A small machine builder sells glue stations to order, each to a single customer who bonds housings, covers and filters. It needs a two-component glue dispensing gantry with its own length of pallet conveyor. The machine stores, meters and mixes epoxy, polyurethane or silicone, and lays beads on parts that arrive on pallets. Every customer brings another glue and another part, so ratio, output, path and working height must change by setting, not by new parts.

Filled glues settle, and thicken in a cool hall. Mixed glue hardens during pauses, so the machine must clear and rinse itself without spoiling a part. The rinsing agent is not flammable. People load pallets by hand from the side away from the glue store; no fixed post may stand there. Two people must be able to roll the glue store away for cleaning. The price is in the middle of the market.

| Need | Target or limit |
|---|---|
| Yearly number | 40 |
| Bead area | 440 mm across the line, 400 mm along it |
| Part height | up to 80 mm |
| Load on a pallet | 300 N |
| Payload at the nozzle | 5 kg |
| Travel speed over the part | at least 250 mm/s |
| Bead position, repeated | within ±0.2 mm |
| Mixing ratio, set by the glues | 1:1 to 10:1 by volume |
| Output | 1 to 10 ml/s up to 4 Pa s; 1 ml/s at 30 Pa s |
| Store | at least 30 litres of each component |
| Pallet change | within 6 s |
| Underside of pallets, to match the line | 700 mm above the floor |
| Mixer change | by hand, within 5 minutes |
| Emergency stop, loading side | within 750 mm along the line |
| Room | 2800 mm across, 3400 mm along the line, 1900 mm high |
| Dry mass, all told | at most 550 kg |
| Supply | 220 V single-phase, 2000 W; air at 5 to 7 bar |

## Design

**What the bead asks for**

A bead round the whole area is 2 × (440 + 400) = 1680 mm long. At 250 mm/s and 10 ml/s it takes 6.7 s and 67 ml, without a break. The worst load on the arm is the 5 kg payload at the far edge of the pallet. The worst load on the pumps is thick glue.

**Reaching over the line without a post**

| Layout | Verdict |
|---|---|
| Portal across the line | Stiffest, but one post stands on the loading side |
| Cantilever on its own stand | Leaves that side free, but needs ballast |
| Cantilever on the glue cabinet | Chosen: cabinet and tanks are the ballast |

The tanks stand beyond the arm's base, away from the line. With the arm right out, head, payload and beam pull with about 330 N m about the near castors. Cabinet and empty tanks hold with about 1180 N m, from estimated masses.

X runs along the line for 650 mm, Y across it for 550 mm and Z upright for 100 mm. The head hangs 185 mm ahead of its Y carriage, so the nozzle reaches past the beam's tip and the beam can be shorter. The nozzle covers the whole 492 × 440 mm pallet. With the line set to 700 mm, it comes down to the pallet's face; raised, it clears parts 100 mm high. Spare holes in the head plate lift it by 32 mm more.

**Keeping the arm level**

At full reach the arm's moment is about 25 kg × 9.81 × 1.045 m + 30 kg × 9.81 × 0.41 m = 377 N m. The X rails are 170 mm apart, so the moment alone puts 2.2 kN on each, carried by two size 20 blocks. The base's two rows of four M8 screws are 220 mm apart; the row away from the line is pulled with at most 1.7 kN. Two ribs, 160 mm deep, carry the moment across the cabinet under the deck.

X base and Y beam are hollow extrusions. Both rail seats and their shoulders are milled in one set-up, so the rails are parallel without adjustment.

**Drives**

Ball screws of 10 mm lead on X and Y would need 1800 rpm for 300 mm/s, where a stepper is weak. Belts move 100 mm a turn. X has a 5:1 planetary gearbox. The same kind of gearmotor is 143 mm long without its shaft and would not lie across the 136 mm beam, so Y has a 3:1 belt and a countershaft. Z takes a screw: on such a belt without a reduction, the 137 N of head and payload would need 2.2 N m to hold, more than the 2 N m brake gives.

Moving masses are estimates, accelerated at 2 m/s².

| Axis | Needs | Has |
|---|---|---|
| X, 55 kg | 110 N, and about 40 N drag | 240 N at 300 mm/s |
| Y, 25 kg | 50 N, and about 30 N drag | 180 N at 300 mm/s |
| Z, 14 kg | 14 × 11.8 = 165 N | 500 N at 100 mm/s |
| Pump at 25 bar | 9 ml × 2.5 MPa / 2π = 3.6 N m, 4.5 with losses | 8 N m at 80 rpm |
| Conveyor, two full pallets held at stops | 690 N × 0.55 (assumed friction of pallets on chains and chains on strips) × 48.6 mm = 18 N m; four would take 37 N m, so the control must allow three at most | 35 N m |

The Z load turns the screw back with 137 N × 10 mm / 2π = 0.22 N m; the power-off brake holds 2 N m. Two angular-contact bearings take the screw's thrust.

**Metering without a pause**

Piston meters are exact, but each must hold its whole share of 67 ml or break the bead to refill. Gear pumps run on, and the ratio is simply that of two motor speeds. Module 2, 18 teeth and 20 mm width give 2π × 4 × 18 × 20 = 9 ml a turn, or 12 ml/s at 80 rpm. The gears run between ground plates, the outer two hardened. A switch stops the pumps at 22 bar; a relief valve returns glue to the inlet at 25 bar.

Each tank has a 296 mm bore and holds 34 litres to the brim, 31 at its upper level sensor. Straight over the lower sensor it would have to stay below a lid clamp, at 27 litres, 3 short of the need; turned 30° aside, it sits 60 mm higher, between two clamps. A stirrer keeps fillers up, a 400 W floor heater thins the glue, and air at up to 1 bar feeds the pump. At the 1.2 bar relief setting the lid lifts with 8.5 kN, or 1.4 kN on each of six M10 swing bolts.

**Mixing late, and rinsing**

A static mixer has no motor, but folds a 10:1 stream poorly and uses up pressure that thick glue needs. A driven, disposable mixer is chosen. A and B stay apart to the end of the valve's nose, so mixed glue touches only the nose's end with its seal, the tip of the mixer's shaft and throw-away parts.

Each valve rod is 6 mm thick. Glue at 25 bar pushes it with 71 N; its 22 mm cylinder gives 175 N at 5 bar. Drawing the rod back shuts the way and sucks glue back. Solvent and air enter behind both valves. The head purges into a cup between the tracks, in the 139 mm gap between the two stopped pallets. The cup holds 0.45 litre and has no level sensor, so the control must count the purges and call for a new one.

**Holding the pallet**

The track lips leave a pallet 1 mm of play to each side, five times the bead's tolerance. So a round and a diamond pin, 320 mm apart, enter hardened bushes with 0.03 mm of play. They draw the pallet 1 mm off its stop. Two chains carry the pallets and slip under them at the stops.

**Pieces for forty machines a year**

| Pieces | Material | Process, and what it asks |
|---|---|---|
| Cabinet frame, conveyor stand | S235 | Sawn tube and laser-cut plate, welded, coated; shims take up weld error |
| Cabinet panels, arm covers | DC01, 1.2 mm | Laser, fold, powder; notched corners |
| Deck, tray | 304 | Laser, fold |
| X base, Y beam, tracks | 6063-T6 | Extrusion; constant section |
| Carriages, risers, mounts, pallets | 6061-T6 | Laser, saw or mill; pallets anodised |
| Pump plates, gears | 42CrMo4 | Mill, turn, hob, grind; gears and outer plates hardened |
| Valve body, nose, rods | 303 | Mill, turn |
| Tanks, lids | 304 | Laser, roll, weld, polish |
| Line shafts, countershaft | C45 | Turned on ground bar, keyed |
| Wear strips | HDPE | Sawn; held in the middle, free to grow |

No moulds or castings are needed. Rails, bearings, motors, belts, chains, the conveyor's cylinders and most electrical gear are bought.

**Hoses, leads and stopping**

One 48 mm conduit carries glue, solvent, air and the head's leads over the beam. The glue hoses are braided PTFE of 10 mm bore, good for bends down to R 25; a free arch takes up the Z stroke. A second conduit takes the Y leads into the beam. Motors and sensors on the arm have keyed plugs.

Five emergency stops and two panel switches act through two channels. They cut the drives, apply the brake and switch off the valves. Restart needs reset, then start.

**Building and service**

The frame is welded and coated first. Pumps and switchgear are built on the bench and go in before panels and deck. Then come X, the dowelled beam, Z and head, then tanks, console and conveyor. Each stirrer shaft goes in before its bearings, which are pressed on by both rings, so no pressing force passes through the balls. Front and rear panels lift off. For a new mixer, two thumb screws and one nut are undone by hand.

**Check against the brief**

| Target | Verdict |
|---|---|
| 40 a year | Suits these processes |
| Bead area | Met: 492 × 440 mm |
| Part height | Met: 100 mm with the line at 700 mm |
| Pallet load 300 N | Met: about 9 MPa in the pallet with the load in its middle; 6061-T6 yields at about 240 MPa |
| Payload 5 kg | Drives suffice; sag, about 0.2 mm, to be tested |
| 250 mm/s | Met: 300 mm/s |
| ±0.2 mm | Not shown: the steady's bore lets the mixing tube's tip stray about 0.3 mm. It must be made to grip the tube; then to be tested |
| Ratio | Set by speed; accuracy at 10:1 to be tested |
| Output | Pumps give 12 ml/s; estimated 17 bar at 4 Pa s and 10 ml/s, to be tested |
| Store | Met: 6.88 dm² × 4.5 dm = 31.0 litres each at the upper level sensor, 30.7 without the stirrer's own 0.25; 34 to the brim |
| Pallet change | 580 mm at 144 mm/s is 4.0 s, plus stops and pins; to be timed |
| Pallet height | Met: 697 mm, set to 700 on the levelling feet |
| Mixer change | No tools; time to be tested |
| Emergency stop | Met: 675 mm at most |
| Room | Met without guarding: about 2.5 × 3.03 × 1.70 m; with it, to be checked |
| Mass | About 420 kg without guarding, estimated; to be weighed with it |
| Supply | 1200 W estimated, plus 800 W of heaters, is the whole 2000 W; to be metered, and the PLC must switch the heaters off at peaks |
| Middle price | Not costed; the parts list must be priced for 40 a year |

Weak spots still open:
- The cabinet stands on braked castors, not tied to the conveyor. Before it is rolled away, four plugs, an air tube and an earth wire must come off the conveyor; the push that two people need is to be tested. After each move the path is checked or taught again. Castors can give under the arm's jerks, so the cabinet needs jacking feet or a dowelled clamp to the conveyor; the model has neither.
- The nozzle's height changes by an estimated 0.6 mm along Y; the taught path takes this up.
- At 30 Pa s only about 1.6 ml/s is expected, and the hoses are not heated. By that estimate the 1 ml/s asked is reached up to 48 Pa s; a hall that thickens the glue further calls for heated hoses.
- At 10:1 and 1 ml/s the smaller pump turns at 0.6 rpm, where leakage counts most. It must be worked out for the thinnest glue, and the gears' 0.06 mm end play cut if the ratio suffers.
- The steppers have no encoders, so a lost step on an axis shows only at the next homing, and on a pump, which never homes, not at all. The pump motors must get encoders before release.
- X base and beam each use only 43 m of extrusion a year, so profile must be stocked.

**An open head**

No fence or light curtain keeps hands from the moving head; the emergency stops do not replace one. Safe loading by hand is therefore missed. Before release, guarding that keeps hands from the moving head on every side, with no post on the loading side, must be made part of each machine sold. How far out it must reach follows from the head's measured stopping time, and may cost room and push hand loading further up the line. The model does not have this guarding yet.

design.py (build123d, millimetres) builds the pieces and their assembly, and ends with product, the parts list, where each made piece names the folder of its shop programs. Part 1 of 6:

FILE: design.py
"""Inline two-component glue dispenser: metering cabinet, cantilever XYZ arm, dynamic mixing valve and pallet conveyor."""

import math
from collections import defaultdict, namedtuple
from contextlib import contextmanager
from functools import cache, partial, wraps

from build123d import *


UP, DOWN, LEFT, RIGHT, FRONT, BACK = (0, 0, 1), (0, 0, -1), (-1, 0, 0), (1, 0, 0), (0, -1, 0), (0, 1, 0)
ORIGIN, CUT = (0, 0, 0), Mode.SUBTRACT


def pm(half, middle=0):
    """The two places that lie half to each side of middle."""
    return (middle - half, middle + half)


def row(count, pitch, middle=0):
    return tuple(middle + (k - (count - 1) / 2) * pitch for k in range(count))


# Materials and finishes
S235, DC01, GALVANISED, C45, CRMO = "mild steel S235", "steel DC01", "galvanised steel DX51D", "steel C45", "alloy steel 42CrMo4"
SS304, SS303, AL6061, AL6063 = "stainless steel 304", "stainless steel 303", "aluminium 6061-T6", "aluminium 6063-T6"
NAVY, SKY, PALE, WHITE, BLACK = "#0c2554 paint", "#4b7aa3 paint", "#c6cbd5 paint", "#e2e3ec paint", "#1b1b1f paint"
ALU, STAINLESS, POLISHED, STEEL, ZINC = "aluminium", "stainless steel", "polished stainless steel", "steel", "zinc steel"
PLASTIC, GREY, RUBBER = "black plastic", "#b9bcc0 plastic", "black rubber"

# Standards
PITCH = {3: 0.5, 4: 0.7, 5: 0.8, 6: 1, 8: 1.25, 10: 1.5, 12: 1.75}  # ISO 261
CLEAR = {3: 3.4, 4: 4.5, 5: 5.5, 6: 6.6, 8: 9, 10: 11}  # ISO 273
CAP_HEAD = {3: 5.5, 4: 7, 5: 8.5, 6: 10, 8: 13}  # ISO 4762
BUTTON_HEAD = {3: 5.7, 4: 7.6, 5: 9.5, 6: 10.5}  # ISO 7380
HEX_KEY = {2: 1.5, 2.5: 2, 3: 2.5, 4: 3, 5: 4, 6: 5, 8: 6}
WASHER = {5: (5.3, 10, 1), 6: (6.4, 12, 1.6)}  # ISO 7089
RIVET_NUT = {4: (6, 9, 5), 5: (7, 10.5, 6), 6: (9, 12.5, 7.5)}  # hole, length as set, length of thread
DOWEL_PRESS, DOWEL_SLIP, BUSH_PRESS = 0.02, 0.02, 0.04  # reamed under and over for an m6 pin; a bush's s7 outside
Dowel = namedtuple("Dowel", "d length out")
LARGE_DOWEL, SMALL_DOWEL = Dowel(6, 20, 8), Dowel(5, 16, 7)  # ISO 2338
DOWEL_SLOT_PLAY = 1  # each way along a slot
SPOTFACE = {4: 8, 5: 10, 6: 11, 8: 15}  # DIN 974
G1_8, G1_4, G3_8, G3_4 = (9.73, 0.907), (13.16, 1.337), (16.66, 1.337), (26.44, 1.814)  # ISO 228
BEARINGS = {"608": (8, 22, 7), "6000": (10, 26, 8), "6002": (15, 32, 9), "6004": (20, 42, 12), "7000": (10, 26, 8)}
SEATS = {code: (d - 0.01, width) for code, (_, d, width) in BEARINGS.items()}  # M7
JOURNALS = {code: bore + 0.005 for code, (bore, _, _) in BEARINGS.items()}  # k5
Frame = namedtuple("Frame", "side holes pilot shaft shaft_len flange screw")
NEMA23 = Frame(57, pm(23.57), 38.1, 8, 24, 5, 4)
PLANETARY_CIRCLE, PLANETARY_PILOT, PLANETARY_SHAFT, PLANETARY_LEN = 26, 40, 14, 67  # size 60
PLUG_THREAD, SOCKET_BASE, SOCKET_LEN, PLUG_RISE, PLUG_REACH, PLUG_LEN = (12, 1), 3, 9, 17, 22, 36  # IEC 61076-2 M12
LEAD_IN = 0.5
SKIN = 1.2  # painted panels and covers

# Cabinet
CAB_W, CAB_D, DECK_Z = 1200, 1100, 810
DECK_T, DECK_SKIRT = 2, 42
TUBE, TUBE_R, TUBE_WALL, BEARER_WALL, POST_H = 40, 4, 2, 3, 720
FRAME_TOP = DECK_Z - DECK_T
FRAME_LOW = FRAME_TOP - POST_H
SILL_Z, LINTEL_Z = FRAME_LOW + TUBE, FRAME_TOP - TUBE
OPEN_W, OPEN_D, OPEN_H = CAB_W - 2 * TUBE, CAB_D - 2 * TUBE, POST_H - 2 * TUBE
CAB_X, CAB_Y = CAB_W / 2, CAB_D / 2
PANEL_H, PANEL_FLANGE, PANEL_LIFT, PANEL_PLAY = OPEN_H - 6, 20, 4.5, 3
PANEL_Z = SILL_Z + PANEL_H / 2
PANEL_SCREWS, PANEL_SCREW_IN, PIN_IN = pm(220), 12, 10
PANEL_SHIM = 1.5  # between a screwed sheet and the welded frame, picked to suit
PULL_X, PULL_UP, PULL_CUTOUT = pm(340), 282, (86, 22)
CATCH_SCREWS, CATCH_DROP = pm(16), 17
CONTROL_W = 360
REAR_W, REAR_PULL_X = OPEN_W - CONTROL_W - TUBE, pm(140)
REAR_X = CAB_W - TUBE - REAR_W / 2
DOOR_SWITCH_X = CAB_W - REAR_X - REAR_PULL_X[0]
SUBPLATE_W, SUBPLATE_T = 240, 8
BEARER_LEN = OPEN_W - SUBPLATE_W - TUBE
BEARER_X = CAB_W - TUBE - BEARER_LEN / 2
RIB_Y, RIB_H, RIB_T, RIB_FLANGE, RIB_NOTCH, RIB_HOLE, RIB_HOLES = (330, 710), 160, 2, 20, 27, 90, row(6, 120, 180)
DECK_SCREWS, FLOOR_SCREWS = pm(450), (-200, 450)  # along the side rails and floor bearers
CASTOR_IN, CASTOR_PLATE, CASTOR_PLATE_T, CASTOR_BOLTS, WHEEL_D, WHEEL_TRAIL = 75, (5, 115), 6, pm(21), 63, 20
FLOOR_T, FLOOR_GAP, FLOOR_BEARER_X = 1.5, 2, 175
FLOOR_GLANDS = (row(3, 50, 345), 900)  # the conveyor's air, signals and motor
SIDE_GLAND, AIR_IN_X, INLET_AT, INLET_CUTOUT = (470, -116), 110, (-120, -170), (34, 26)
EARTH_SHIM, EARTH_LUG_LEN, EARTH_BARREL = 0.8, 16, 3.3
PANEL_EARTH, SIDE_EARTH, DOOR_EARTH, DECK_EARTH, FRAME_EARTH = (-120, -215), (-100, PANEL_H / 2, -12), (-120, -12), (450, 1000), (90, 130)
CONDUIT_D, CONDUIT_AT, CONDUIT_THREAD = 48, (410, 100), (50, 1.5)
TANK_GLAND_Y = CAB_D - 2 * TUBE
AIR_GLANDS = ((785, 760), (1087, TANK_GLAND_Y))
GLAND_THREAD = (20, 1.5)
TRAY_W, TRAY_D, TRAY_H, TRAY_AT = 390, 540, 45, (650, 335)
GRATE_GAP, GRATE_HOLE, GRATE_PITCH, GRATE_HOLES = 4, 12, 36, (10, 14)
FAN_AT, FAN_SCREWS = (380, 60), pm(52.5)  # 120 mm fan
SCREEN_UP, SCREEN_CUTOUT, SCREEN_SCREWS = 30, (192, 138), (pm(104), pm(60))  # 7 inch panel
BUTTON_X, BUTTON_UP, BUTTON_THREAD, BUTTON_HOLE, ISOLATOR_AT = row(4, 56), -85, (22, 1.5), 22.3, (-120, 255)  # IEC 60947-5-1
STOP_BOX, STOP_BOX_TAB, STOP_BOX_SCREWS, SIDE_STOP_AT = (68, 55), 46, pm(24), (350, 250)
AIRSET_UP, TANK_AIR_UP, BANK_UP, AIR_SCREWS = -90, -150, -250, pm(45)

# Console, on a post at the back of the deck; whoever works it looks across the deck at the head
CONSOLE_X, CONSOLE_Z, CONSOLE_W, CONSOLE_H, CONSOLE_D, CONSOLE_T, CONSOLE_SCREWS = 532, 1185, 260, 270, 90, 2, (pm(115), pm(120))
CONSOLE_FOOT, CONSOLE_BOLTS, CONSOLE_POST_H, CONSOLE_GLAND = (130, 48, 6), pm(48), 440, (62, -20)

# Tanks, as far as the cabinet carries them
TANK_X, TANK_Y, TANK_BOLTS, OUTLET_HOLE = pm(200, 775), 780, pm(120), 70
FLUSH_AT, SHELF_T, SHELF_W, SHELF_REACH = (1285, 950), 6, 184, 120
BACKPLATE_Y, BACKPLATE_BOLT_IN = 230, 22
PUMP_Y, PUMP_FEET, PUMP_FOOT_X = 500, pm(20), 15
X_MID, X_BASE_BOLTS, X_LEAD_HOLE, LEAD_BUSH = TUBE + SUBPLATE_W / 2, (pm(110), row(4, 260)), (15, 350), 24

# Metering gear pumps, 9 ml a turn; their origin is the middle of the mounting face
GEAR_MODULE, GEAR_TEETH, GEAR_W, GEAR_BACKLASH, GEAR_END_PLAY, GEAR_FILLET = 2, 18, 20, 0.12, 0.06, 0.5
GEAR_X, GEAR_D = pm(GEAR_MODULE * GEAR_TEETH / 2), GEAR_MODULE * (GEAR_TEETH + 2)
PUMP_SIZE, PUMP_PLATE_T, PUMP_BOLTS, PUMP_DOWELS, PUMP_PORTS = (112, 72), 27, (pm(46), pm(27)), (pm(47), 0), pm(17)
PUMP_SHAFT, PUMP_SHAFT_OUT, JOURNAL_PLAY, PUMP_BUSH, PUMP_SEAL = 14, 55, 0.04, (18, 14), (24, 7)
PUMP_LEN, PUMP_THROAT, CHECK_VALVE_LEN = 2 * PUMP_PLATE_T + GEAR_W, 16, 75
RELIEF_GROOVE, RELIEF_DEPTH = (pm(6), (2.8, 13)), 1.5  # the land between the two is just under one base pitch
GAUGE_PORT, RELIEF_OUT, RETURN_IN, FEED_END_LEN = (13, 48), (20, 50), (20, 20), 62
STOOL_T, STOOL_LEN, PUMP_AXIS = 6, 115, 48

# Backplate; x to the right and y up from its middle
BACKPLATE_X, BACKPLATE_W, BACKPLATE_T, BACKPLATE_FLANGE = 830, 620, 2, 40
BACKPLATE_H = OPEN_H - FLOOR_T - PANEL_SHIM
BACKPLATE_TOP_BOLTS = [x + TANK_BOLTS[1] - BACKPLATE_X for x in TANK_X]
BACKPLATE_FOOT_BOLTS = [x - BACKPLATE_X for x in TANK_X]
DIN_LEN, DIN_W, DIN_H, DIN_SCREWS, DIN_ROWS, DUCT_ROWS = 560, 35, 7.5, pm(270), (233, -262), (150, -70)  # IEC 60715 TH35
SHROUD_W, SHROUD_H, SHROUD_D, SHROUD_T, SHROUD_SCREWS, SHROUD_NOTCH = 610, 598, 150, 1.5, (pm(290), pm(283)), (34, 52)
SHROUD_FAN, SHROUD_EARTH = (40, 74), (-200, 75)  # on the left wall: up, and out from the backplate
BOARD_AT, BOARD_SIZE, BOARD_T, BOARD_SCREWS, STANDOFF_H, EARTH_AT = (-40, -160), (100, 70), 1.6, (pm(45), pm(30)), 10, (295, -215)
BOARD_TERMINALS = {"Board supply": (30, 28), "Board inputs": (-10, 28), "Board outputs": (-10, -28), "Coil supply": (27, -28)}
Device = namedtuple("Device", "sold_as size grams finish places")
DRIVER_ROW, SUPPLY_ROW = 40, -160
SCREWED_DEVICES = {
    "Stepper driver": Device("stepper driver 48 V 4.2 A", (34, 118, 76), 270, PLASTIC, [(x, DRIVER_ROW) for x in row(5, 65, -100)]),
    "Mixer driver": Device("brushless motor driver 48 V 8 A", (34, 118, 76), 280, PLASTIC, [(100, DRIVER_ROW)]),
    "Inverter": Device("inverter 220 V 0.4 kW", (68, 142, 110), 700, GREY, [(210, DRIVER_ROW)]),
    "Motion controller": Device("five-axis dispensing motion controller, 24 V 6 W", (160, 120, 32), 450, PLASTIC, [(-195, SUPPLY_ROW)]),
    "Drive supply": Device("switching supply 220 V to 48 V, 600 W, with power-good contact", (215, 125, 50), 1100, ALU, [(155, SUPPLY_ROW)]),
}
RAIL_DEVICES = {
    "Breaker": Device("circuit breaker with earth leakage trip, two-pole, 220 V C16", (36, 84, 70), 200, GREY, [(-243, DIN_ROWS[0])]),
    "Contactor": Device("contactor 12 A with mirror contact, coil 24 V 3 W", (45, 78, 88), 330, GREY, [(-198, DIN_ROWS[0])]),
    "Safety relay": Device("two-channel safety relay 24 V 2 W, with monitored manual reset and two signal contacts", (45, 100, 112), 260, "#e0c020 plastic", [(-148, DIN_ROWS[0])]),
    "Control supply": Device("switching supply 220 V to 24 V, 120 W", (40, 124, 112), 600, ALU, [(-100, DIN_ROWS[0])]),
    "PLC": Device("PLC, 24 inputs and 16 sourcing outputs, 24 V 10 W", (150, 90, 75), 550, GREY, [(5, DIN_ROWS[0])]),
    "Solid state relay": Device("solid-state relay 220 V 10 A, input 24 V", (23, 90, 100), 200, PLASTIC, [(x, DIN_ROWS[0]) for x in row(4, 32, 195)]),
    "Fuse block": Device("seven fuse terminals with fuses 5 x 20, 250 V T4A", (42, 72, 60), 110, GREY, [(106, DIN_ROWS[0])]),
    "Control fuses": Device("four fuse terminals with fuses 5 x 20, 24 V, T1.25A and T2A", (42, 62, 60), 70, GREY, [(-230, DIN_ROWS[1])]),
    "Drive fuses": Device("six fuse terminals with fuses 5 x 20, 48 V, T4A and T6.3A", (60, 62, 60), 100, GREY, [(225, DIN_ROWS[1])]),
    "Terminal strip": Device("terminal strip, 60 ways with earth terminals, 2.5 mm2", (360, 48, 42), 520, GREY, [(0, DIN_ROWS[1])]),
}

# Guides and belt drives
Guide = namedtuple("Guide", "rail_w rail_h rail_screw seat block_w block_len height along across block_screw thread")
HGH20 = Guide(20, 17.5, 5, 9, 44, 78, 30, pm(18), pm(16), 5, 6)
HGH15 = Guide(15, 15, 4, 9.7, 34, 61, 28, pm(13), pm(13), 4, 5)
HGW15 = Guide(15, 15, 4, 9.7, 47, 61, 24, pm(15), pm(19), 5, 9)
RAIL_PITCH, RAIL_SHOULDER = 60, 2.5  # each rail of a pair is pushed against a milled shoulder
PULLEY_D, PULLEY_FLANGE, PULLEY_W, BELT_T, MM_A_TURN = 30.7, 36, 30, 2, 100  # HTD 5M, 20 teeth
PULLEY_KEY, WHEEL_KEY, PINION_KEY = (5, 5, 20, 3), (3, 3, 14, 1.8), (2, 2, 12, 1.2)  # DIN 6885 A: width, height, length, depth in the shaft
PULLEY_KEY_Z, PINION_KEY_Z = 24, 17  # from the motors' faces
BELT_AXIS, AXIS_UNDER_CARRIAGE = 44, 8  # over the floor of the base; under the carriage's top
CLAMP_SIZE, CLAMP_SCREWS, CLAMP_CAP_T, CLAMP_TEETH = (64, 46), (pm(15), pm(17.5)), 4, 12  # six teeth for each end of the belt
CLAMP_T = PULLEY_D / 2 - AXIS_UNDER_CARRIAGE
FORK_W, FORK_GAP, FORK_CHEEK, FORK_H, FORK_FOOT, FORK_TOE, FORK_SLOTS = 45, 32, 14, 54, 14, 46, (31, pm(16))
IDLER_IN, JACK_Z = 33, 7  # idler axis from the end plate
STOP_BLOCK, STOP_BLOCK_SCREWS = (32, 16, 45), pm(9)
X_BUFFER, Y_BUFFER, Z_BUFFER = (20, 15, 6), (15, 20, 4), (15, 20, 4)  # diameter, height, stud
SMALL_CONDUIT_THREAD = (25, 1.5)
SWITCH_SCREWS = pm(8)
END_T, END_SINK, COVER_LIP = 10, 5.5, 12

# X module; its origin is on the deck under its middle
X_RANGE = (-150, 500)
X_LEN, X_W, X_H, X_SHOULDER = 1070, 306, 130, 124
X_FLOOR, X_SEAT, X_WELL, X_WALL, X_FLOOR_T, X_SEAT_T = 23, 30, 69, 5, 9, 10
X_RAILS, X_RAIL_LEN, X_BLOCKS = pm(85), 900, pm(80)
X_CARRIAGE_W, X_CARRIAGE_LEN, X_CARRIAGE_T, X_NOTCH = 276, 240, 15, (52, 10)
X_CARRIAGE_TOP = X_SEAT + HGH20.height + X_CARRIAGE_T
X_RISERS, X_RISER_T, X_RISER_H, X_RISER_BOLTS = pm(128), 20, 60, pm(100)
X_RISER_DOWELS = pm(70)  # one in each riser
SADDLE_W, SADDLE_LEN, SADDLE_T = 278, 300, 15
SADDLE_BOLTS, SADDLE_DOWELS = (row(3, 95), pm(47)), (pm(60), 0)
X_BELT_X, X_BELT_W, X_MOTOR_Y, X_MOUNT_X, X_MOUNT_T, X_MOUNT_FEET = -38, 25, 484, -10, 12, pm(41)
MOUNT_EAR = 12
X_IDLER_Y = IDLER_IN - X_LEN / 2
X_END_SCREWS, X_COVER_SCREWS, X_TOP_SCREWS, X_TOP_W = (X_RAILS + pm(125), 25), (row(4, 320), 12), pm(85), 230
X_BUFFER_X, X_SWITCH_AT = -107, (15, -460)

# Y beam; its origin is under its middle
Y_RANGE = (-445, 105)
BEAM_X, BEAM_Y, HEAD_X = -250, 340, -440
BEAM_Z = DECK_Z + X_CARRIAGE_TOP + X_RISER_H + SADDLE_T
HEAD_AHEAD = 185  # of its carriage, so that the stroke spans the pallet
X_NOW, Y_NOW = BEAM_Y - CAB_Y, HEAD_X + HEAD_AHEAD - BEAM_X  # the carriages on their bases
Y_LEN, Y_W, Y_H = 1080, 136, 138
Y_FLOOR, Y_SEAT, Y_WELL, Y_WALL, Y_SIDE, Y_WEB = 48, 60, 26, 9, 6, (22, 33)
Y_RAILS, Y_RAIL_LEN, Y_BLOCKS = pm(43), 690, pm(38)
Y_CARRIAGE_LEN, Y_CARRIAGE_W, Y_CARRIAGE_T, Y_NOTCH = 140, 128, 12, (38, 48)
Y_CARRIAGE_TOP = Y_SEAT + HGH15.height + Y_CARRIAGE_T
Y_RISERS, Y_RISER_T, Y_RISER_H, Y_RISER_BOLTS = pm(48), 12, 45, pm(61)
Y_RISER_DOWELS, TABLE_DOWELS, RISER_PLAY, Y_GUARD_X = pm(38), pm(24), 2, 200
TABLE_Y, TABLE_T = (-74, 106), 15
TABLE_TOP = Y_CARRIAGE_TOP + Y_RISER_H + TABLE_T
Y_BELT_W, Y_SHAFT_X, Y_CENTRES, Y_CHEEKS, Y_CHEEK_T, MOTOR_LEN = 20, 380, 88, 36, 10, 76
Y_CHEEK_FEET, Y_MOUNT_FEET = pm(28), (-28, Y_CENTRES + 39)
PINION_D, WHEEL_3M_D, REDUCTION_Y, REDUCTION_W, Y_RATIO = 18.3, 56.5, 56, 18, 3  # HTD 3M, 20 and 60 teeth
Y_IDLER_X = IDLER_IN - Y_LEN / 2
Y_END_SCREWS, Y_COVER_SCREWS, Y_TOP_SCREWS, Y_TOP_W = (pm(27.5), (12, 36)), (row(4, 330), 30), pm(25), 78
Y_BUFFER_Y, Y_BUFFER_Z, Y_SWITCH_AT, Y_LEAD_HOLE, TIP_GLAND = 58, -7, (150, 18), (300, 47.5), (47.5, 30)

# Z module; its origin is at the foot of its back, in the middle
Z_RANGE = (-100, 0)
Z_W, Z_H, Z_PLATE_T, Z_SHELF_D, Z_SHELF_T = 90, 340, 12, 70, 12
GUSSET_T, GUSSET_H, GUSSET_FOOT_SCREWS, GUSSET_SCREWS = 12, 178, (30, 150), (25, 145)
GUSSET_X, GUSSET_LEN = pm((Z_W - GUSSET_T) / 2), TABLE_Y[1] - TABLE_Y[0]
HOOD_SCREWS, HOOD_BACK_SCREW, GUSSET_GLAND = (50, 150), 25, (110, 125)
HOOD_SOCKETS = ((14, 108), (-14, 112), (0, 80))  # Y motor, Y switch and Z switch
TIE_RAIL_AT, TIE_RAIL_SCREWS = (63, 76), pm(30)
Z_SCREW_Y, Z_LEAD, Z_RAIL_LEN, Z_RAIL_Z, Z_BLOCKS = -54, 10, 230, 137, pm(32)
SLIDER_Z, SLIDER_W, SLIDER_D, SLIDER_H, SLIDER_SINK = 187, 66, 50, 110, 7
SLIDER_BACK = -Z_PLATE_T - HGW15.height
BUFFER_X = 28
THRUST_Z, THRUST_T, RETAINER_T, RETAINER_SCREWS = SLIDER_Z + SLIDER_H / 2 + Z_BUFFER[1], 22, 3, pm(15)
Z_SHELF_SCREWS, Z_SHELF_DOWELS, NUT_CIRCLE = row(4, 22), pm(22), 16  # SFU1210 nut
Z_COVER_SCREWS = pm(90)
HEAD_SCREWS = (pm(26), pm(32))
Z_SWITCH_X, Z_SWITCH_Z, Z_LEAD_X = 31, THRUST_Z - 25, 29
MAST_T, MAST_Y, MAST_H, HOLDER_AT, HOLDER_LEAN, HOLDER_SCREWS = 4, 22, 185, (72, 135), 30, pm(38)

# Dispensing head; its origin is under the valve body, on the mixer's axis
VALVE_Z, VALVE_W, VALVE_H, VALVE_FRONT, VALVE_BACK = 1204, 90, 50, -52, 29
PLATE_W, PLATE_T, PLATE_SPAN, PLATE_TAIL = 80, 10, (-319, 306), (56, -244)
SLIDER_LEVEL = BEAM_Z + SLIDER_Z - VALVE_Z
PLATE_STEPS = row(4, 32, SLIDER_LEVEL - 16)  # the lower rows raise the head for taller work
VALVE_SCREWS, VALVE_DOWELS, TOWER_DOWELS = (pm(12.7), (24, 41)), (pm(30), 32), (pm(20), 50)
RODS, ROD_D, ROD_STROKE, ROD_SPAN, ROD_WAIST, ROD_SEAL = (pm(24), -32), 6, 8, (19, 96), (3.5, 26.5, 37.5), (12, 4)
SEAT_Z, BACK_UP_T, INLET_Z, PASSAGE_Z, OUTLETS = 21, 1, 34, 11, pm(9)
BARREL_D, BARREL_BORE, SPACER_H, BARREL_H, BORE_DEPTH, CAP_H, TIE_CIRCLE, AIR_PORTS = 40, 22, 16, 56, 34, 10, 16, (25, 46)
PISTON_H, RING_CORD, RING_GROOVE = 12, 2, (18.6, 2.65)  # O-ring 18 x 2
NOSE_D, NOSE_FLANGE, NOSE_THREAD, NOSE_THREAD_END, NOSE_SPIGOT, NOSE_LEN, NOSE_CIRCLE = 54, 7, (30, 1.5), 21, 25, 27, 21
THIN_GASKET, THIN_GAP = 1, 0.85
NUT_D, NUT_H, NUT_DROP, BELL_END, MIXER_D, MIXER_LEN = 50, 36, 9, 35, 16, 345
TIP_LEN = 50  # the tube's clear tapered tip
MIXER_SHAFT, MIXER_SPAN, MIXER_SEAL, MIXER_BUSH_H = 8, (-30, 290), (14, 4), 12
MIXER_PLAY, MIXER_JOURNAL_Z = 0.04, 250  # off the shaft, below its bearings
NOSE_SEAL, LANTERN_H = (12, 3), 16
TANG_D, TANG_FLATS, TANG_LEN, ROTOR_GAP, ROTOR_LEN = 6, 4, 12, 1, 290
TOWER_Z, TOWER_H, TOWER_ROOM, TOWER_SCREWS, TOWER_WINDOW = 166, 150, 48, (pm(20), (20, 80)), (22, 30, 125)
PILOT_VALVE_SCREWS = (pm(9), 85)
SOLVENT_VALVE_SCREWS, SOLVENT_VALVE_T = (pm(9), 38), 22
STEADY_Z, STEADY_W, STEADY_T, STEADY_SCREWS, STEADY_SLOT = -314, 50, 12, pm(17), (6.2, 22)

# Glue tanks, 34 litres each, at 1 bar at most; their origin is on the deck
TANK_D, TANK_WALL, SHELL_H, FOOT_T, TANK_FLOOR_Z, TANK_FLOOR_T = 300, 2, 516, 4, 24, 6
RIM_D, RIM_T, LID_D, LID_T, LID_GASKET, LID_GAP = 326, 6, 380, 8, 3, 2.5
TANK_BORE = TANK_D - 2 * TANK_WALL
RIM_Z = FOOT_T + SHELL_H
LID_TOP = RIM_Z + RIM_T + LID_GAP + LID_T
CLAMPS, CLAMP_R, LUG_Z, LUG_T, LUG_GAP = 6, 174, 480, 4, 13
LEVEL_Z, LEVEL_TURNS, LEVEL_HOLE, LEVEL_THREAD, LEVEL_SOCKET_H = (130, 480), (0, -30), 26, (18, 1), 20
OUTLET_D, OUTLET_LEN, OUTLET_SPIGOT = 36, 60, 28
FILLER_AT, FILLER_BORE, FILLER_THREAD, FILLER_H, FILLER_CAP = (-45, -108), 56, (64, 2), 50, (76, 30, 24)
GAUGE_AT, VENT_AT, VENT_TURNS = (55, 115), (112, -55), (0, 90)
STIRRER_D, STIRRER_FOOT, STIRRER_SEAL = 20, 45, (30, 7)
GLAND_D, GLAND_H, GLAND_FLANGE, GLAND_SPIGOT, GLAND_CIRCLE, BEARING_SPACER = 46, 46, (80, 6), 40, 32, 12
PAD_T, HUB_DIMPLE = 6, 4
STAND_H, POST_D, STAND_POSTS, STAND_SIZE, STAND_T, STIRRER_BOLTS = 96, 16, pm(62), 150, 8, pm(48)
HUB_D, HUB_H, BLADE_LEN, BLADE_W, BLADE_T, BLADE_SETS = 36, 36, 112, 50, 3, ((65, 0), (270, 30))  # height and lean of each set

# Flush tank, 5.8 litres, at 3 bar at most
FLUSH_D, FLUSH_H, FLUSH_LID_D, FLUSH_BOLTS, FLUSH_PORTS, FLUSH_FILLER = 130, 460, 164, pm(80), ((0, 0), (30, -28)), (-15, 38)
COCK_H, COCK_SPINDLE, COCK_LEVER, REGULATOR_STEM = 40, 22, 95, 65

# Pallet conveyor; its origin is on the floor under its middle
LINE_AT, LEGS_X, LEGS_Y = (-635, -40), pm(230), row(4, 900)
LEG, LEG_Z, LEG_H, STRINGER_SIZE, STRINGER_Z = 60, 110, 465, (40, 80), 530
BAY, SPAN = LEGS_Y[1] - LEGS_Y[0] - LEG, 2 * LEGS_X[1] - LEG
FOOT_IN, FOOT_PLATE_T, FOOTED_LEGS = 65, 6, (0, 2, 3)
SHOE_T, SHOE_H = 5, 45
TRACK_SHIM = 1  # the shaft heads set the gauge; shims, cut to suit, fill the gaps to shoes, ties and bridges
TRACK_X, TRACK_W, TRACK_H, TRACK_LIP, TRACK_WALL, TRACK_LEN = 224, 56, 112, (5, 11), 4, 2790
TRACK_Z = LEG_Z + LEG_H + SHOE_T
OUTER_SLOT, SHAFT_UP, SLOT_LIP, SLOT_SCREWS = 20, 61, 3, pm(15)  # slot 8
CHAIN_X, CHAIN_W, CHAIN_RADII, SPROCKET_TEETH, CHAIN_PITCH = 221, 18, (43, 51.4, 56), 24, 12.7  # ISO 606 08B
SPROCKET_PITCH_D = CHAIN_PITCH / math.sin(math.pi / SPROCKET_TEETH)
STRIP_W, STRIP_T, STRIP_LEN, STRIP_SCREWS = 26, 6, 2780, pm(20)  # held in the middle only, and free to grow at both ends
SHAFT_Y, SHAFT_Z, LINE_SHAFT_D, GEARBOX_BORE, GEARBOX_OUT = 1455, TRACK_Z + SHAFT_UP, 25, 18, 75
HEAD_PLATE_T, HEAD_PLATE_SIZE, TONGUE, TONGUE_SCREWS, TAKE_UP = 15, (58, 55), (295, 26), row(4, 50, 200), 10
HEAD_PLATE_X = TRACK_X + TRACK_W / 2 - TRACK_WALL - HEAD_PLATE_T
NIP_GAP, NIP_SCREWS = 3, (70, 100)
GEARBOX_BOLTS, GEARBOX_SINK, KEY_IN = (pm(40), pm(44)), 7, 10
SPROCKET_KEY, GEARBOX_KEY = (8, 7, 20, 4), (6, 6, 50, 3.5)  # DIN 6885 A: width, height, length, depth in the shaft
BRIDGE_LEN, BRIDGE_T, BRIDGE_W, BRIDGE_SIDES, BRIDGE_Z = 2 * (TRACK_X - TRACK_SHIM) - TRACK_W, 3, 120, 39, 668
TIE_Y, TIE_W, TIE_Z = 1360, 66, 685
STOP_Y, STOP_AHEAD, STOP_D, STOP_STROKE, STOP_SCREWS = (60, 640), 22, 20, 15, ((-17, -17), (17, 17))
LOCATOR_X, LOCATOR_BOSS, LOCATOR_SCREWS, LOCATOR_H, LOCATOR_DRAW = pm(160), 24, ((-15, -15), (15, 15)), 60, 1  # the pins draw the pallet back off its stop
PIN_D, PIN_PLAY, PIN_H, PIN_CONE, PIN_SHANK, PIN_SEAT, PIN_SCREW_Z, PALLET_BUSH = 12, 0.03, 14, (8, 7), (6, 10), 14, 10.5, 18
PALLET_SENSOR_AT, SENSOR_TOP, SENSOR_TAIL = (0, 22), 27, 30
PALLET_W, PALLET_LEN, PALLET_T, PALLET_HOLES, PALLET_HOLE = 492, 440, 8, (row(4, 110), row(3, 120)), 30
PALLET_NOTCH = (30, 40)  # a stop rises here between two pallets that touch
PALLET_BEHIND = (STOP_D + PALLET_LEN) / 2 - PALLET_NOTCH[1]  # from a stop to the middle of the pallet that it holds
PALLET_Y = (-585, STOP_Y[1] + PALLET_BEHIND)
PALLET_STEP = STOP_Y[1] - STOP_Y[0]
BANK_PLATE_X, BANK_PLATE_T, BANK_Z, STAND_EARTH_Z = 85, 4, 65, 18
JUNCTION_Z, JUNCTION_SIZE, JUNCTION_SCREWS, JUNCTION_SOCKETS = 180, (30, 40, 90), pm(30), row(4, 21)
LINE_STOPS = (-1100, 250, 1100)  # emergency stops along the operator's side
CUP_Y, CUP_Z, CUP_OUT, CUP_D, CUP_H, CUP_HOLDER_T = 540, 685, 54, 80, 115, 2  # between the tracks, in the gap between the two stopped pallets

# Leads and hoses: outside diameters, and the least bend radius in diameters
MAINS_LEAD, MOTOR_LEAD, STEPPER_LEAD, SIGNAL_LEAD, SENSOR_LEAD, BEND = 8, 6, 5, 4, 3, 3.3
GLUE_HOSE, SUCTION_HOSE, AIR_TUBE, TANK_TUBE, BEAM_CONDUIT_D = 13, 24, 6, 8, 28  # the glue hoses are braided PTFE of 10 bore, smooth inside and convoluted outside, for bends down to R 25
SUCTION_BORE, RETURN_HOSE, PILOT_TUBE = 19, 10, 4
CLEAR_TUBE, EARTH_WIRE = "#dfe3e8 plastic", "#9fbf2a plastic"
TRUNK_X, DUCT_LANES = 505, (row(4, 6), row(7, 6, 26))
CONDUIT_KNEE, CONDUIT_SAG, CONDUIT_BUNDLE, HEAD_ARCH, BEAM_BOW = (440, 265, 1283), (-38, 600, 1145), 17, (-432, 250, 1640), (-925, 620, 1060)


# ---------------------------------------------------------------- features

Feature = namedtuple("Feature", "kind at way d depth blind pitch")
FEATURES, PROFILE, MAKERS, RECORDS = [], [], {}, {}


def piece(name, **record):
    """Enters a piece in the parts list. Its solid carries its table of holes and threads, and its turned profile."""
    def enter(build):
        @cache
        @wraps(build)
        def make():
            FEATURES.clear()
            PROFILE.clear()
            part = build()
            part.label, part.features, part.profile, part.grade = name, list(FEATURES), list(PROFILE), record.get("material")
            return part
        MAKERS[name], RECORDS[name] = make, record
        return make
    return enter


def made(name, material, finish, **more):
    return piece(name, folder=name.lower().replace(" ", "_"), material=material, finish=finish, **more)


def bought(name, sold_as, finish=None, grams=None, **more):
    return piece(name, bought=sold_as, **{k: v for k, v in dict(finish=finish, grams=grams).items() if v}, **more)


def grid(xs, ys, zs):
    xs, ys, zs = (v if isinstance(v, (tuple, list)) else (v,) for v in (xs, ys, zs))
    return [(x, y, z) for x in xs for y in ys for z in zs]


def circle(r, count, z, first=0, about=(0, 0)):
    turns = [math.radians(first + 360 * k / count) for k in range(count)]
    return [(about[0] + r * math.cos(a), about[1] + r * math.sin(a), z) for a in turns]


def shifted(points, way, by):
    return [tuple(p + by * w for p, w in zip(point, way)) for point in listed(points)]


def listed(items):
    return items if isinstance(items, list) else [items]


def against(way):
    return tuple(-w for w in way)


def aim(at, z=UP, x=None):
    return Location(Plane(origin=at, x_dir=x or (BACK if z[0] else RIGHT), z_dir=z))


def brick(xs, ys, zs, mode=Mode.ADD):
    with Locations([tuple(sum(span) / 2 for span in (xs, ys, zs))]):
        Box(*(abs(b - a) for a, b in (xs, ys, zs)), mode=mode)


def boss(points, way, d, length, mode=Mode.ADD):
    with Locations(*[aim(p, way) for p in listed(points)]):
        Cylinder(d / 2, length, align=(Align.CENTER, Align.CENTER, Align.MIN), mode=mode)


def taper(points, way, d0, d1, length, mode=Mode.ADD):
    with Locations(*[aim(p, way) for p in listed(points)]):
        Cone(d0 / 2, d1 / 2, length, align=(Align.CENTER, Align.CENTER, Align.MIN), mode=mode)


def hexagon(at, way, flats, length, mode=Mode.ADD):
    with BuildSketch(Plane(aim(at, way))) as outline:
        RegularPolygon(flats / 2, 6, major_radius=False)
    extrude(outline.sketch, length, dir=way, mode=mode)


def pad(points, way, width, height, r, length, mode=Mode.ADD):
    """A rectangle with round corners, or a slot if r is half its short side, extruded along way."""
    with BuildSketch(*[Plane(aim(p, way)) for p in listed(points)]) as outline:
        if 2 * r >= min(width, height):
            SlotOverall(max(width, height), min(width, height), rotation=90 * (height > width))
        else:
            RectangleRounded(width, height, r)
    extrude(outline.sketch, length, dir=way, mode=mode)


def note(kind, points, way, d, depth, blind=False, pitch=None):
    FEATURES.extend(Feature(kind, p, way, d, depth, blind, pitch) for p in listed(points))


def pierce(points, way, d, depth):
    """A hole that is cut with the outline."""
    boss(points, way, d, depth, CUT)


def pointed(points, way, d, depth):
    pierce(points, way, d, depth)
    taper(shifted(points, way, depth), way, d, 0, 0.3 * d, CUT)


def drill(points, way, d, depth, blind=False):
    (pointed if blind else pierce)(points, way, d, depth)
    note("drill", points, way, d, depth, blind)


def recess(points, way, d, depth):
    pierce(points, way, d, depth)
    note("flat", points, way, d, depth, True)


def counterbore(points, way, m, depth, sink):
    drill(points, way, CLEAR[m], depth)
    recess(points, way, SPOTFACE[m], sink)


def thread_size(size):
    return size if isinstance(size, tuple) else (size, PITCH[size])


def tap_drill(d, pitch):
    return round(d - pitch, 1) if d < 14 else round(2 * (d - pitch)) / 2


def tap(points, way, size, depth, blind=False):
    d, pitch = thread_size(size)
    if blind:
        pointed(points, way, tap_drill(d, pitch), depth + 3 * pitch)
    pierce(points, way, d, depth)
    note("tap", points, way, d, depth, blind, pitch)


def nut_hole(points, way, m, wall):
    drill(points, way, RIVET_NUT[m][0], wall)


def ream(points, way, d, depth, blind=False):
    if blind:
        pointed(points, way, round(d - 0.2, 1), depth + 0.5)
    pierce(points, way, d, depth)
    note("ream", points, way, d, depth, blind)


def tight_hole(points, way, dowel, through=0):
    """For the end of a dowel that is pressed in."""
    ream(points, way, dowel.d - DOWEL_PRESS, through or dowel.length - dowel.out, not through)


def slip_hole(points, way, dowel, through=0):
    """For the end of a dowel that stands out."""
    ream(points, way, dowel.d + DOWEL_SLIP, through or dowel.out + 1, not through)


def slip_slot(at, way, dowel):
    """For the second dowel of a pair that lies along x: it fits across the pair's line, and is free along it."""
    width = dowel.d + DOWEL_SLIP
    with BuildSketch(Plane(aim(at, way, RIGHT))) as slot:
        SlotCenterToCenter(2 * DOWEL_SLOT_PLAY, width)
    extrude(slot.sketch, dowel.out + 1, dir=way, mode=CUT)


def seat(points, way, d, depth, blind=True):
    """A bored seat with a lead-in."""
    pierce(points, way, d, depth)
    taper(points, way, d + 2 * LEAD_IN, d, LEAD_IN, CUT)
    note("seat", points, way, d, depth, blind)


def threaded(at, way, size, length, male=True):
    d, pitch = thread_size(size)
    note("male" if male else "female", at, way, d, length, pitch=pitch)


def stud(at, way, size, length):
    boss(at, way, thread_size(size)[0], length)
    threaded(at, way, size, length)


def outline(plane, corners, *voids):
    """A face through corners (u, v) or (u, v, radius), less voids of the same form."""
    def face(points):
        shape = Face(Wire.make_polygon([p[:2] for p in points]))
        for r in {p[2] for p in points if len(p) > 2 and p[2]}:
            shape = shape.fillet_2d(r, [v for v in shape.vertices() if any(p[2:] == (r,) and math.dist(p[:2], (v.X, v.Y)) < 1e-6 for p in points)])
        return shape if shape.normal_at().Z > 0 else -shape
    with BuildSketch(plane) as sketch:
        add(face(corners))
        for void in voids:
            add(face(void), mode=CUT)
    return sketch.sketch


def box(us, vs, r=0):
    return [(us[0], vs[0], r), (us[1], vs[0], r), (us[1], vs[1], r), (us[0], vs[1], r)]


def mirrored(half):
    """A closed outline from its half at positive u."""
    return [*half, *((-u, *rest) for u, *rest in reversed(half))]


def turned(*steps, edge=LEAD_IN):
    """Half section of a round piece through (diameter, z), outward along its lower end first. Outer corners are chamfered by edge, or by a third number."""
    points, corners = [Vector(s[0] / 2, s[1]) for s in steps], []
    for k, (step, p) in enumerate(zip(steps, points)):
        back, on = (points[k - 1] - p).normalized(), (points[(k + 1) % len(points)] - p).normalized()
        size = step[2] if len(step) > 2 else edge * (p.X > 0 and on.cross(back).Z > 0.99)
        corners += [p + back * size, p + on * size] if size else [p]
    PROFILE[:] = [(c.X, c.Y) for c in corners]
    return outline(Plane.XZ, PROFILE)


def sleeve(bore, d, length, edge=0):
    with BuildPart() as p:
        revolve(turned((bore, 0), (d, 0), (d, length), (bore, length), edge=edge), Axis.Z)
    return p.part


def folded(plane, line, t):
    """Section of a sheet bent square, inside radius t, that lies to the left of line."""
    points = [Vector(*p) for p in line]
    ways = [(b - a).normalized() for a, b in zip(points, points[1:])]
    lefts = [Vector(-w.Y, w.X) * t for w in ways]
    near, far = [(points[0], 0)], [(points[0] + lefts[0], 0)]
    for k, p in enumerate(points[1:-1]):
        outer = ways[k].cross(ways[k + 1]).Z > 0
        near.append((p, 2 * t if outer else t))
        far.append((p + lefts[k] + lefts[k + 1], t if outer else 2 * t))
    return outline(plane, [(p.X, p.Y, r) for p, r in [*near, (points[-1], 0), (points[-1] + lefts[-1], 0), *far[::-1]]])


def channel(plane, width, depth, t):
    return folded(plane, [(width / 2, -depth), (width / 2, 0), (-width / 2, 0), (-width / 2, -depth)], t)


def pan(length, width, depth, t, long_sides=None):
    """A sheet with its face on z = 0 and four flanges folded down; the corners are notched clear of the bends."""
    extrude(channel(Plane.YZ, width, long_sides or depth, t), length / 2 - 2.5 * t, both=True)
    extrude(channel(Plane.XZ, length, depth, t), width / 2 - 2.5 * t, both=True)


def tube(plane, width, height, wall, r):
    return outline(plane, box(pm(width / 2), pm(height / 2), r), box(pm(width / 2 - wall), pm(height / 2 - wall), r - wall))


# ---------------------------------------------------------------- standard parts

def smaller_key(m, steps):
    return list(HEX_KEY.values())[list(HEX_KEY).index(m) - steps]


def make_cap_screw(m, length):
    with BuildPart() as p:
        revolve(turned((0, -length), (m, -length), (m, 0), (CAP_HEAD[m], 0, 0), (CAP_HEAD[m], m), (0, m), edge=m / 10), Axis.Z)
        hexagon((0, 0, m), DOWN, HEX_KEY[m], 0.55 * m, CUT)
    return p.part


def make_button_screw(m, length):
    head = BUTTON_HEAD[m]
    with BuildPart() as p:
        with BuildSketch(Plane.XZ):
            with BuildLine():
                Polyline((0.21 * head, 0.55 * m), (0, 0.55 * m), (0, -length), (0.4 * m, -length), (m / 2, 0.1 * m - length), (m / 2, 0), (head / 2, 0), (head / 2, 0.08 * m))
                ThreePointArc((head / 2, 0.08 * m), (0.38 * head, 0.37 * m), (0.21 * head, 0.55 * m))
            make_face()
        revolve(axis=Axis.Z)
        hexagon((0, 0, 0.55 * m), DOWN, smaller_key(m, 1), 0.33 * m, CUT)
    return p.part


def make_set_screw(m, length):
    with BuildPart() as p:
        revolve(turned((0, -length), (m, -length), (m, 0, 0), (0, 0), edge=0.12 * m), Axis.Z)
        hexagon(ORIGIN, DOWN, smaller_key(m, 2), min(0.39 * length, 0.6 * m), CUT)
    return p.part


def hex_nut(size, flats, height):
    with BuildPart() as p:
        hexagon(ORIGIN, UP, flats, height)
        tap(ORIGIN, UP, size, height)
    return p.part


def make_rivet_nut(m):
    d, length, thread = RIVET_NUT[m]
    with BuildPart() as p:
        boss(ORIGIN, DOWN, d + 0.04, length)
        pierce(ORIGIN, DOWN, m + 0.8, length - thread)
        tap((0, 0, thread - length), DOWN, m, thread)
    return p.part


def make_buffer(d, height, m):
    with BuildPart() as p:
        boss(ORIGIN, UP, d, height)
        stud(ORIGIN, DOWN, m, 2 * m)
    return p.part


def make_bearing_ring(code, outer):
    bore, d, width = BEARINGS[code]
    split = bore + (0.45 if code == "7000" else 0.32) * (d - bore)
    return sleeve(split + 0.1, d, width, 0.3) if outer else sleeve(bore, split, width)


def make_dowel(d, length):
    with BuildPart() as p:
        revolve(turned((0, 0), (d, 0), (d, length), (0, length), edge=d / 10), Axis.Z)
    return p.part


def straight_fitting(size, grip, flats, d, length, bore):
    with BuildPart() as p:
        stud(ORIGIN, DOWN, size, grip)
        hexagon(ORIGIN, UP, flats, 0.3 * length)
        boss(ORIGIN, UP, d, length)
        pierce((0, 0, length), DOWN, bore, length + grip)
    return p.part


def elbow_fitting(size, grip, flats, d, rise, reach, bore):
    """Screws in along -z; its mouth looks along +x."""
    with BuildPart() as p:
        stud(ORIGIN, DOWN, size, grip)
        hexagon(ORIGIN, UP, flats, rise - d / 2 - 1)
        pad((0, 0, rise - d / 2 - 1), UP, d + 1, d + 1, 2, d + 2)
        boss((0, 0, rise), RIGHT, d, reach)
        pierce((0, 0, rise), DOWN, 0.8 * bore, rise + grip)
        pierce((-bore / 2, 0, rise), RIGHT, bore, reach + bore)
    return p.part


def keyway(zs, d, key):
    width, _, length, depth = key
    pad(grid(d / 2, 0, zs), LEFT, width, length, width / 2, depth, CUT)


def make_key(width, height, length, depth):
    with BuildPart() as p:
        pad((-depth, 0, 0), RIGHT, width, length, width / 2, height)
    return p.part


Socket = namedtuple("Socket", "at way key")


def keyed_mouth(at, way, key):
    pierce(at, against(way), 9, 7)
    boss(shifted(at, key, 4.3), against(way), 1.6, 7)


def socket(at, way, key):
    boss(at, way, 14, SOCKET_BASE)
    stud(shifted(at, way, SOCKET_BASE), way, PLUG_THREAD, SOCKET_LEN)
    keyed_mouth(shifted(at, way, SOCKET_BASE + SOCKET_LEN), way, key)


def plug_body(length):  # its coupling ring turns on it
    boss(ORIGIN, UP, 14, length)
    boss(ORIGIN, UP, 15, SOCKET_LEN + 1)
    tap(ORIGIN, UP, PLUG_THREAD, SOCKET_LEN + 1.5)
    boss((0, 0, 3), UP, 8.6, SOCKET_LEN)
    pierce((4.3, 0, 3), UP, 2, SOCKET_LEN - 2)


def angle_plug():
    """Its lead leaves along +x."""
    with BuildPart() as p:
        plug_body(PLUG_RISE + 7)
        boss((0, 0, PLUG_RISE), RIGHT, 11, PLUG_REACH)
    return p.part


@bought("Angle plug", "keyed angle plug M12, up to 8 ways, 63 V 8 A", PLASTIC, 14)
def make_angle_plug():
    return angle_plug()


@bought("Stirrer plug", "keyed angle plug M12, S-coded, with earth, 630 V 12 A", PLASTIC, 16)
def make_stirrer_plug():
    return angle_plug()


@bought("Straight plug", "keyed plug M12, coded and rated for its lead", PLASTIC, 12)
def make_straight_plug():
    with BuildPart() as p:
        plug_body(PLUG_LEN)
    return p.part


@bought("Panel socket", "keyed panel socket M12, 4 ways, 63 V 8 A", ZINC, 14)
def make_panel_socket():
    with BuildPart() as p:
        hexagon(ORIGIN, UP, 17, SOCKET_BASE)
        socket(ORIGIN, UP, RIGHT)
        stud(ORIGIN, DOWN, PLUG_THREAD, SOCKET_LEN)
    return p.part


@bought("Socket nut", "ISO4035 M12x1")
def make_socket_nut():
    return hex_nut(PLUG_THREAD, 18, 6)


Y_SOCKET, Z_SOCKET = (Socket((NEMA23.side / 2, 0, 10 - MOTOR_LEN), RIGHT, key) for key in (UP, DOWN))
GEARMOTOR_SOCKET = Socket((0, NEMA23.side / 2, 10 - MOTOR_LEN - PLANETARY_LEN), BACK, UP)


def motor_case(frame, length, outlet, brake=0):
    """Stator, end shields and socket; the mounting face is z = 0."""
    half, waist = frame.side / 2, frame.holes[1] - CAP_HEAD[frame.screw] / 2 - 1
    with BuildPart() as p:
        pad(ORIGIN, DOWN, frame.side, frame.side, 4, frame.flange)
        extrude(outline(Plane.XY, mirrored([(waist, -half), (waist, -waist, 4), (half, -waist), (half, waist), (waist, waist, 4), (waist, half)])), length, dir=DOWN)
        boss(ORIGIN, UP, frame.pilot, 1.6)
        if brake:
            boss((0, 0, -length), DOWN, frame.side - 5, brake)
        socket(*outlet)
        pierce(grid(frame.holes, frame.holes, 0), DOWN, frame.screw + 1, frame.flange)
        pierce((0, 0, -10), DOWN, 0.6 * frame.side + 0.4, length - 20)
        pierce((0, 0, 2), DOWN, frame.shaft + 0.06, length - 1)
    return p.part


def motor_rotor(frame, length, key=None):
    with BuildPart() as p:
        boss((0, 0, 3.5 - length), UP, frame.shaft, length - 3.5 + frame.shaft_len)
        boss((0, 0, -10.05), DOWN, 0.6 * frame.side, length - 20.1)
        if key:
            keyway(PINION_KEY_Z, frame.shaft, key)
    return p.part


def gearmotor_case():
    """A stepper on a planetary gearbox; the mounting face is z = 0."""
    with BuildPart() as p:
        boss(ORIGIN, UP, PLANETARY_PILOT, 3)
        boss(ORIGIN, DOWN, 60, PLANETARY_LEN - 20)
        pad((0, 0, -PLANETARY_LEN), UP, 60, 60, 5, 20)
        pad((0, 0, -PLANETARY_LEN), DOWN, NEMA23.side, NEMA23.side, 10, MOTOR_LEN)
        socket(*GEARMOTOR_SOCKET)
        pierce((0, 0, -14), DOWN, 42.1, 26)
        pierce((0, 0, 3), DOWN, PLANETARY_SHAFT + 0.06, 18)
        tap(circle(PLANETARY_CIRCLE, 4, 0, 45), DOWN, 5, 10)
    return p.part

def gearmotor_output(key=None):
    with BuildPart() as p:
        boss((0, 0, -14.05), DOWN, 42, 25.9)
        boss((0, 0, -15), UP, PLANETARY_SHAFT, 50)
        if key:
            keyway(PULLEY_KEY_Z, PLANETARY_SHAFT, key)
    return p.part


def clamp_coupling(d, length, bore_low, bore_high):
    with BuildPart() as p:
        mid = length / 2
        revolve(turned((bore_low, 0), (d, 0), (d, mid - 3), (d - 3, mid - 3), (d - 3, mid + 3), (d, mid + 3), (d, length), (bore_high, length), (bore_high, mid + 0.5), (bore_low, mid - 0.5)), Axis.Z)
        for span in ((0, mid - 4), (mid + 4, length)):
            brick((0, d), pm(0.5), span, CUT)
    return p.part


# ---------------------------------------------------------------- cabinet

@made("Cabinet post", S235, SKY)
def make_cabinet_post():
    heights, aside = [PANEL_Z - FRAME_LOW + z for z in PANEL_SCREWS], PANEL_SCREW_IN - TUBE / 2
    with BuildPart() as p:
        extrude(tube(Plane.XY, TUBE, TUBE, TUBE_WALL, TUBE_R), POST_H)
        nut_hole(grid(TUBE / 2, aside, heights), LEFT, 4, TUBE_WALL)
        nut_hole(grid(aside, TUBE / 2, heights), FRONT, 4, TUBE_WALL)
    return p.part


@made("Long rail", S235, SKY)
def make_long_rail():
    catches = PULL_X + pm(CAB_X - DOOR_SWITCH_X)
    with BuildPart() as p:
        extrude(tube(Plane.YZ, TUBE, TUBE, TUBE_WALL, TUBE_R), OPEN_W / 2, both=True)
        nut_hole(grid([x + s for x in catches for s in CATCH_SCREWS], PIN_IN - TUBE / 2, TUBE / 2), DOWN, 4, TUBE_WALL)
        nut_hole(grid([CAB_X - CONSOLE_X + x for x in CONSOLE_BOLTS], 0, -TUBE / 2), UP, 6, TUBE_WALL)
    return p.part


@made("Side rail", S235, SKY)
def make_side_rail():
    with BuildPart() as p:
        extrude(tube(Plane.XZ, TUBE, TUBE, BEARER_WALL, TUBE_R), OPEN_D / 2, both=True)
        nut_hole(grid(0, DECK_SCREWS, TUBE / 2), DOWN, 5, BEARER_WALL)
    return p.part


@made("Floor bearer", S235, SKY)
def make_floor_bearer():
    with BuildPart() as p:
        extrude(tube(Plane.XZ, TUBE, TUBE, BEARER_WALL, TUBE_R), OPEN_D / 2, both=True)
        nut_hole(grid(0, FLOOR_SCREWS, TUBE / 2), DOWN, 5, BEARER_WALL)
        nut_hole(grid(0, floor_bolts(), TUBE / 2), DOWN, 6, BEARER_WALL)
    return p.part


def floor_bolts():
    return [y - CAB_Y for y in (BACKPLATE_Y + BACKPLATE_BOLT_IN, *(PUMP_Y + f for f in PUMP_FEET))]


@made("Deck bearer", S235, SKY)
def make_deck_bearer():
    with BuildPart() as p:
        extrude(tube(Plane.YZ, TUBE, TUBE, BEARER_WALL, TUBE_R), BEARER_LEN / 2, both=True)
        nut_hole(grid([x + b - BEARER_X for x in TANK_X for b in TANK_BOLTS], 0, TUBE / 2), DOWN, 6, BEARER_WALL)
    return p.part


@made("Mullion", S235, SKY)
def make_mullion():
    with BuildPart() as p:
        extrude(tube(Plane.XY, TUBE, TUBE, TUBE_WALL, TUBE_R), OPEN_H)
        nut_hole(grid(-TUBE / 2, TUBE / 2 - PANEL_SCREW_IN, [PANEL_H / 2 + z for z in PANEL_SCREWS]), RIGHT, 4, TUBE_WALL)
    return p.part


@made("Arm subplate", S235, SKY)
def make_arm_subplate():
    with BuildPart() as p:
        pad(ORIGIN, DOWN, SUBPLATE_W, OPEN_D, 3, SUBPLATE_T)
        pad(grid(0, row(3, 260), 0), DOWN, 150, 140, 20, SUBPLATE_T, CUT)
        pierce((*X_LEAD_HOLE, 0), DOWN, LEAD_BUSH, SUBPLATE_T)
        tap(grid(*X_BASE_BOLTS, 0), DOWN, 8, SUBPLATE_T)
        tap((*FRAME_EARTH, 0), DOWN, 4, SUBPLATE_T)
    return p.part


@made("Arm rib", S235, SKY)
def make_arm_rib():
    """Carries the arm's moment across the cabinet. Its origin is the middle of its top edge; the inner side rail lies in its notch."""
    with BuildPart() as p:
        extrude(folded(Plane.YZ, [(-RIB_FLANGE, -RIB_H), (0, -RIB_H), (0, 0)], RIB_T), OPEN_W / 2, both=True)
        pad((SUBPLATE_W + (TUBE - OPEN_W) / 2, 0, 0), FRONT, TUBE, 2 * RIB_NOTCH, TUBE_R - 1, RIB_T, CUT)
        pierce(grid(RIB_HOLES, 0, -RIB_H / 2), FRONT, RIB_HOLE, RIB_T)
    return p.part


@made("Castor plate", S235, SKY)
def make_castor_plate():
    span = [v - CASTOR_IN for v in CASTOR_PLATE]
    with BuildPart() as p:
        extrude(outline(Plane.XY, box(span, span, 5)), CASTOR_PLATE_T)
        tap(grid(CASTOR_BOLTS, CASTOR_BOLTS, 0), UP, 6, CASTOR_PLATE_T)
    return p.part


CASTOR = "swivel castor 63 mm with brake, polyamide wheel, 200 kg"


@bought("Castor fork", CASTOR, ZINC, 330)
def make_castor_fork():
    axle = WHEEL_D / 2 - (FRAME_LOW - CASTOR_PLATE_T)
    with BuildPart() as p:
        pad(ORIGIN, DOWN, 58, 58, 6, 3)
        boss(ORIGIN, DOWN, 44, 14)
        extrude(outline(Plane.YZ, [(-WHEEL_TRAIL - 10, axle - 9, 6), (10 - WHEEL_TRAIL, axle - 9, 6), (17, -14), (-17, -14)]), 15, both=True)
        brick(pm(12), pm(60), (-80, -17), CUT)
        boss((-15, -WHEEL_TRAIL, axle), RIGHT, 8, 30)
        brick(pm(12), (-WHEEL_TRAIL - WHEEL_D / 2 - 12, 0), (-16, -13))  # brake pedal
        pierce(grid(CASTOR_BOLTS, CASTOR_BOLTS, 0), DOWN, CLEAR[6], 3)
    return p.part


@bought("Castor wheel", CASTOR, "#e6e4dc plastic", 90)
def make_castor_wheel():
    return sleeve(8.1, WHEEL_D, 23, 2)


@made("Cabinet floor", GALVANISED, ZINC)
def make_cabinet_floor():
    with BuildPart() as p:
        pad(ORIGIN, UP, OPEN_W - 2 * FLOOR_GAP, OPEN_D - 2 * FLOOR_GAP, 5, FLOOR_T)
        pierce(grid([x - CAB_X for x in (FLOOR_BEARER_X, *TANK_X)], FLOOR_SCREWS, 0), UP, 7, FLOOR_T)
        pierce(grid([x - CAB_X for x in TANK_X], floor_bolts(), 0), UP, 8, FLOOR_T)
        pierce([(x - CAB_X, y - CAB_Y, 0) for x, y, _ in grid(*FLOOR_GLANDS, 0)], UP, GLAND_THREAD[0] + 0.5, FLOOR_T)
    return p.part


@made("Deck", SS304, STAINLESS)
def make_deck():
    def spots(xs, ys, about=(0, 0)):
        return [(about[0] + x - CAB_X, about[1] + y - CAB_Y, 0) for x, y, _ in grid(xs, ys, 0)]
    with BuildPart() as p:
        pan(CAB_W + 4 * DECK_T, CAB_D + 4 * DECK_T, DECK_SKIRT, DECK_T)
        pierce(spots(*X_BASE_BOLTS, (X_MID, CAB_Y)), DOWN, 11, DECK_T)
        pierce(spots(*X_LEAD_HOLE, (X_MID, CAB_Y)), DOWN, LEAD_BUSH + 2, DECK_T)
        pierce(spots(CAB_W - TUBE / 2, DECK_SCREWS, (0, CAB_Y)), DOWN, 7, DECK_T)
        pierce([s for x in TANK_X for s in spots(TANK_BOLTS, TANK_BOLTS, (x, TANK_Y))], DOWN, 8, DECK_T)
        pierce(spots(TANK_X, TANK_Y), DOWN, OUTLET_HOLE, DECK_T)
        pierce(spots(*CONDUIT_AT), DOWN, CONDUIT_THREAD[0] + 0.5, DECK_T)
        pierce([s for at in AIR_GLANDS for s in spots(*at)], DOWN, GLAND_THREAD[0], DECK_T)
        pierce(spots((*TANK_X, CONSOLE_X - CONSOLE_GLAND[0]), TANK_GLAND_Y), DOWN, GLAND_THREAD[0] + 0.5, DECK_T)
        pierce(spots(CONSOLE_BOLTS, -TUBE / 2, (CONSOLE_X, CAB_D)), DOWN, 8, DECK_T)
        pierce(spots(*DECK_EARTH), DOWN, CLEAR[4], DECK_T)
    return p.part


def lift_off_panel(width, pulls):
    """Stands on two pins in the sill; magnets hold its top."""
    with BuildPart() as p:
        pan(width - 2 * PANEL_PLAY, PANEL_H, PANEL_FLANGE, SKIN)
        pierce((width / 2 - PANEL_PLAY, *DOOR_EARTH), LEFT, CLEAR[4], SKIN)
        pad(grid(pulls, PULL_UP, 0), DOWN, *PULL_CUTOUT, 2, SKIN, CUT)
        pierce(grid(pm(pulls[1] + CATCH_SCREWS[1]), -PANEL_H / 2, -PIN_IN), BACK, 8, SKIN)
    return p.part


@made("Front panel", DC01, PALE)
def make_front_panel():
    return lift_off_panel(OPEN_W, PULL_X)


@made("Rear panel", DC01, PALE)
def make_rear_panel():
    return lift_off_panel(REAR_W, REAR_PULL_X)


def fixed_panel(opening):
    width = opening - 2 * PANEL_SHIM
    pan(width, PANEL_H, PANEL_FLANGE, SKIN)
    for way in (LEFT, RIGHT):
        pierce(grid(-way[0] * width / 2, PANEL_SCREWS, -PANEL_SCREW_IN), way, 5, SKIN)


@made("Side panel", DC01, PALE)
def make_side_panel():
    with BuildPart() as p:
        fixed_panel(OPEN_D)
        pad(grid(FAN_AT[0], row(8, 12, FAN_AT[1]), 0), DOWN, 90, 6, 3, SKIN, CUT)
        pierce([(FAN_AT[0] + x, FAN_AT[1] + y, 0) for x, y, _ in grid(FAN_SCREWS, FAN_SCREWS, 0)], DOWN, CLEAR[4], SKIN)
        pierce((*SIDE_GLAND, 0), DOWN, GLAND_THREAD[0], SKIN)
        pierce(grid([SIDE_STOP_AT[0] + x for x in STOP_BOX_SCREWS], SIDE_STOP_AT[1], 0), DOWN, CLEAR[4], SKIN)
        pierce(SIDE_EARTH, FRONT, CLEAR[4], SKIN)
    return p.part
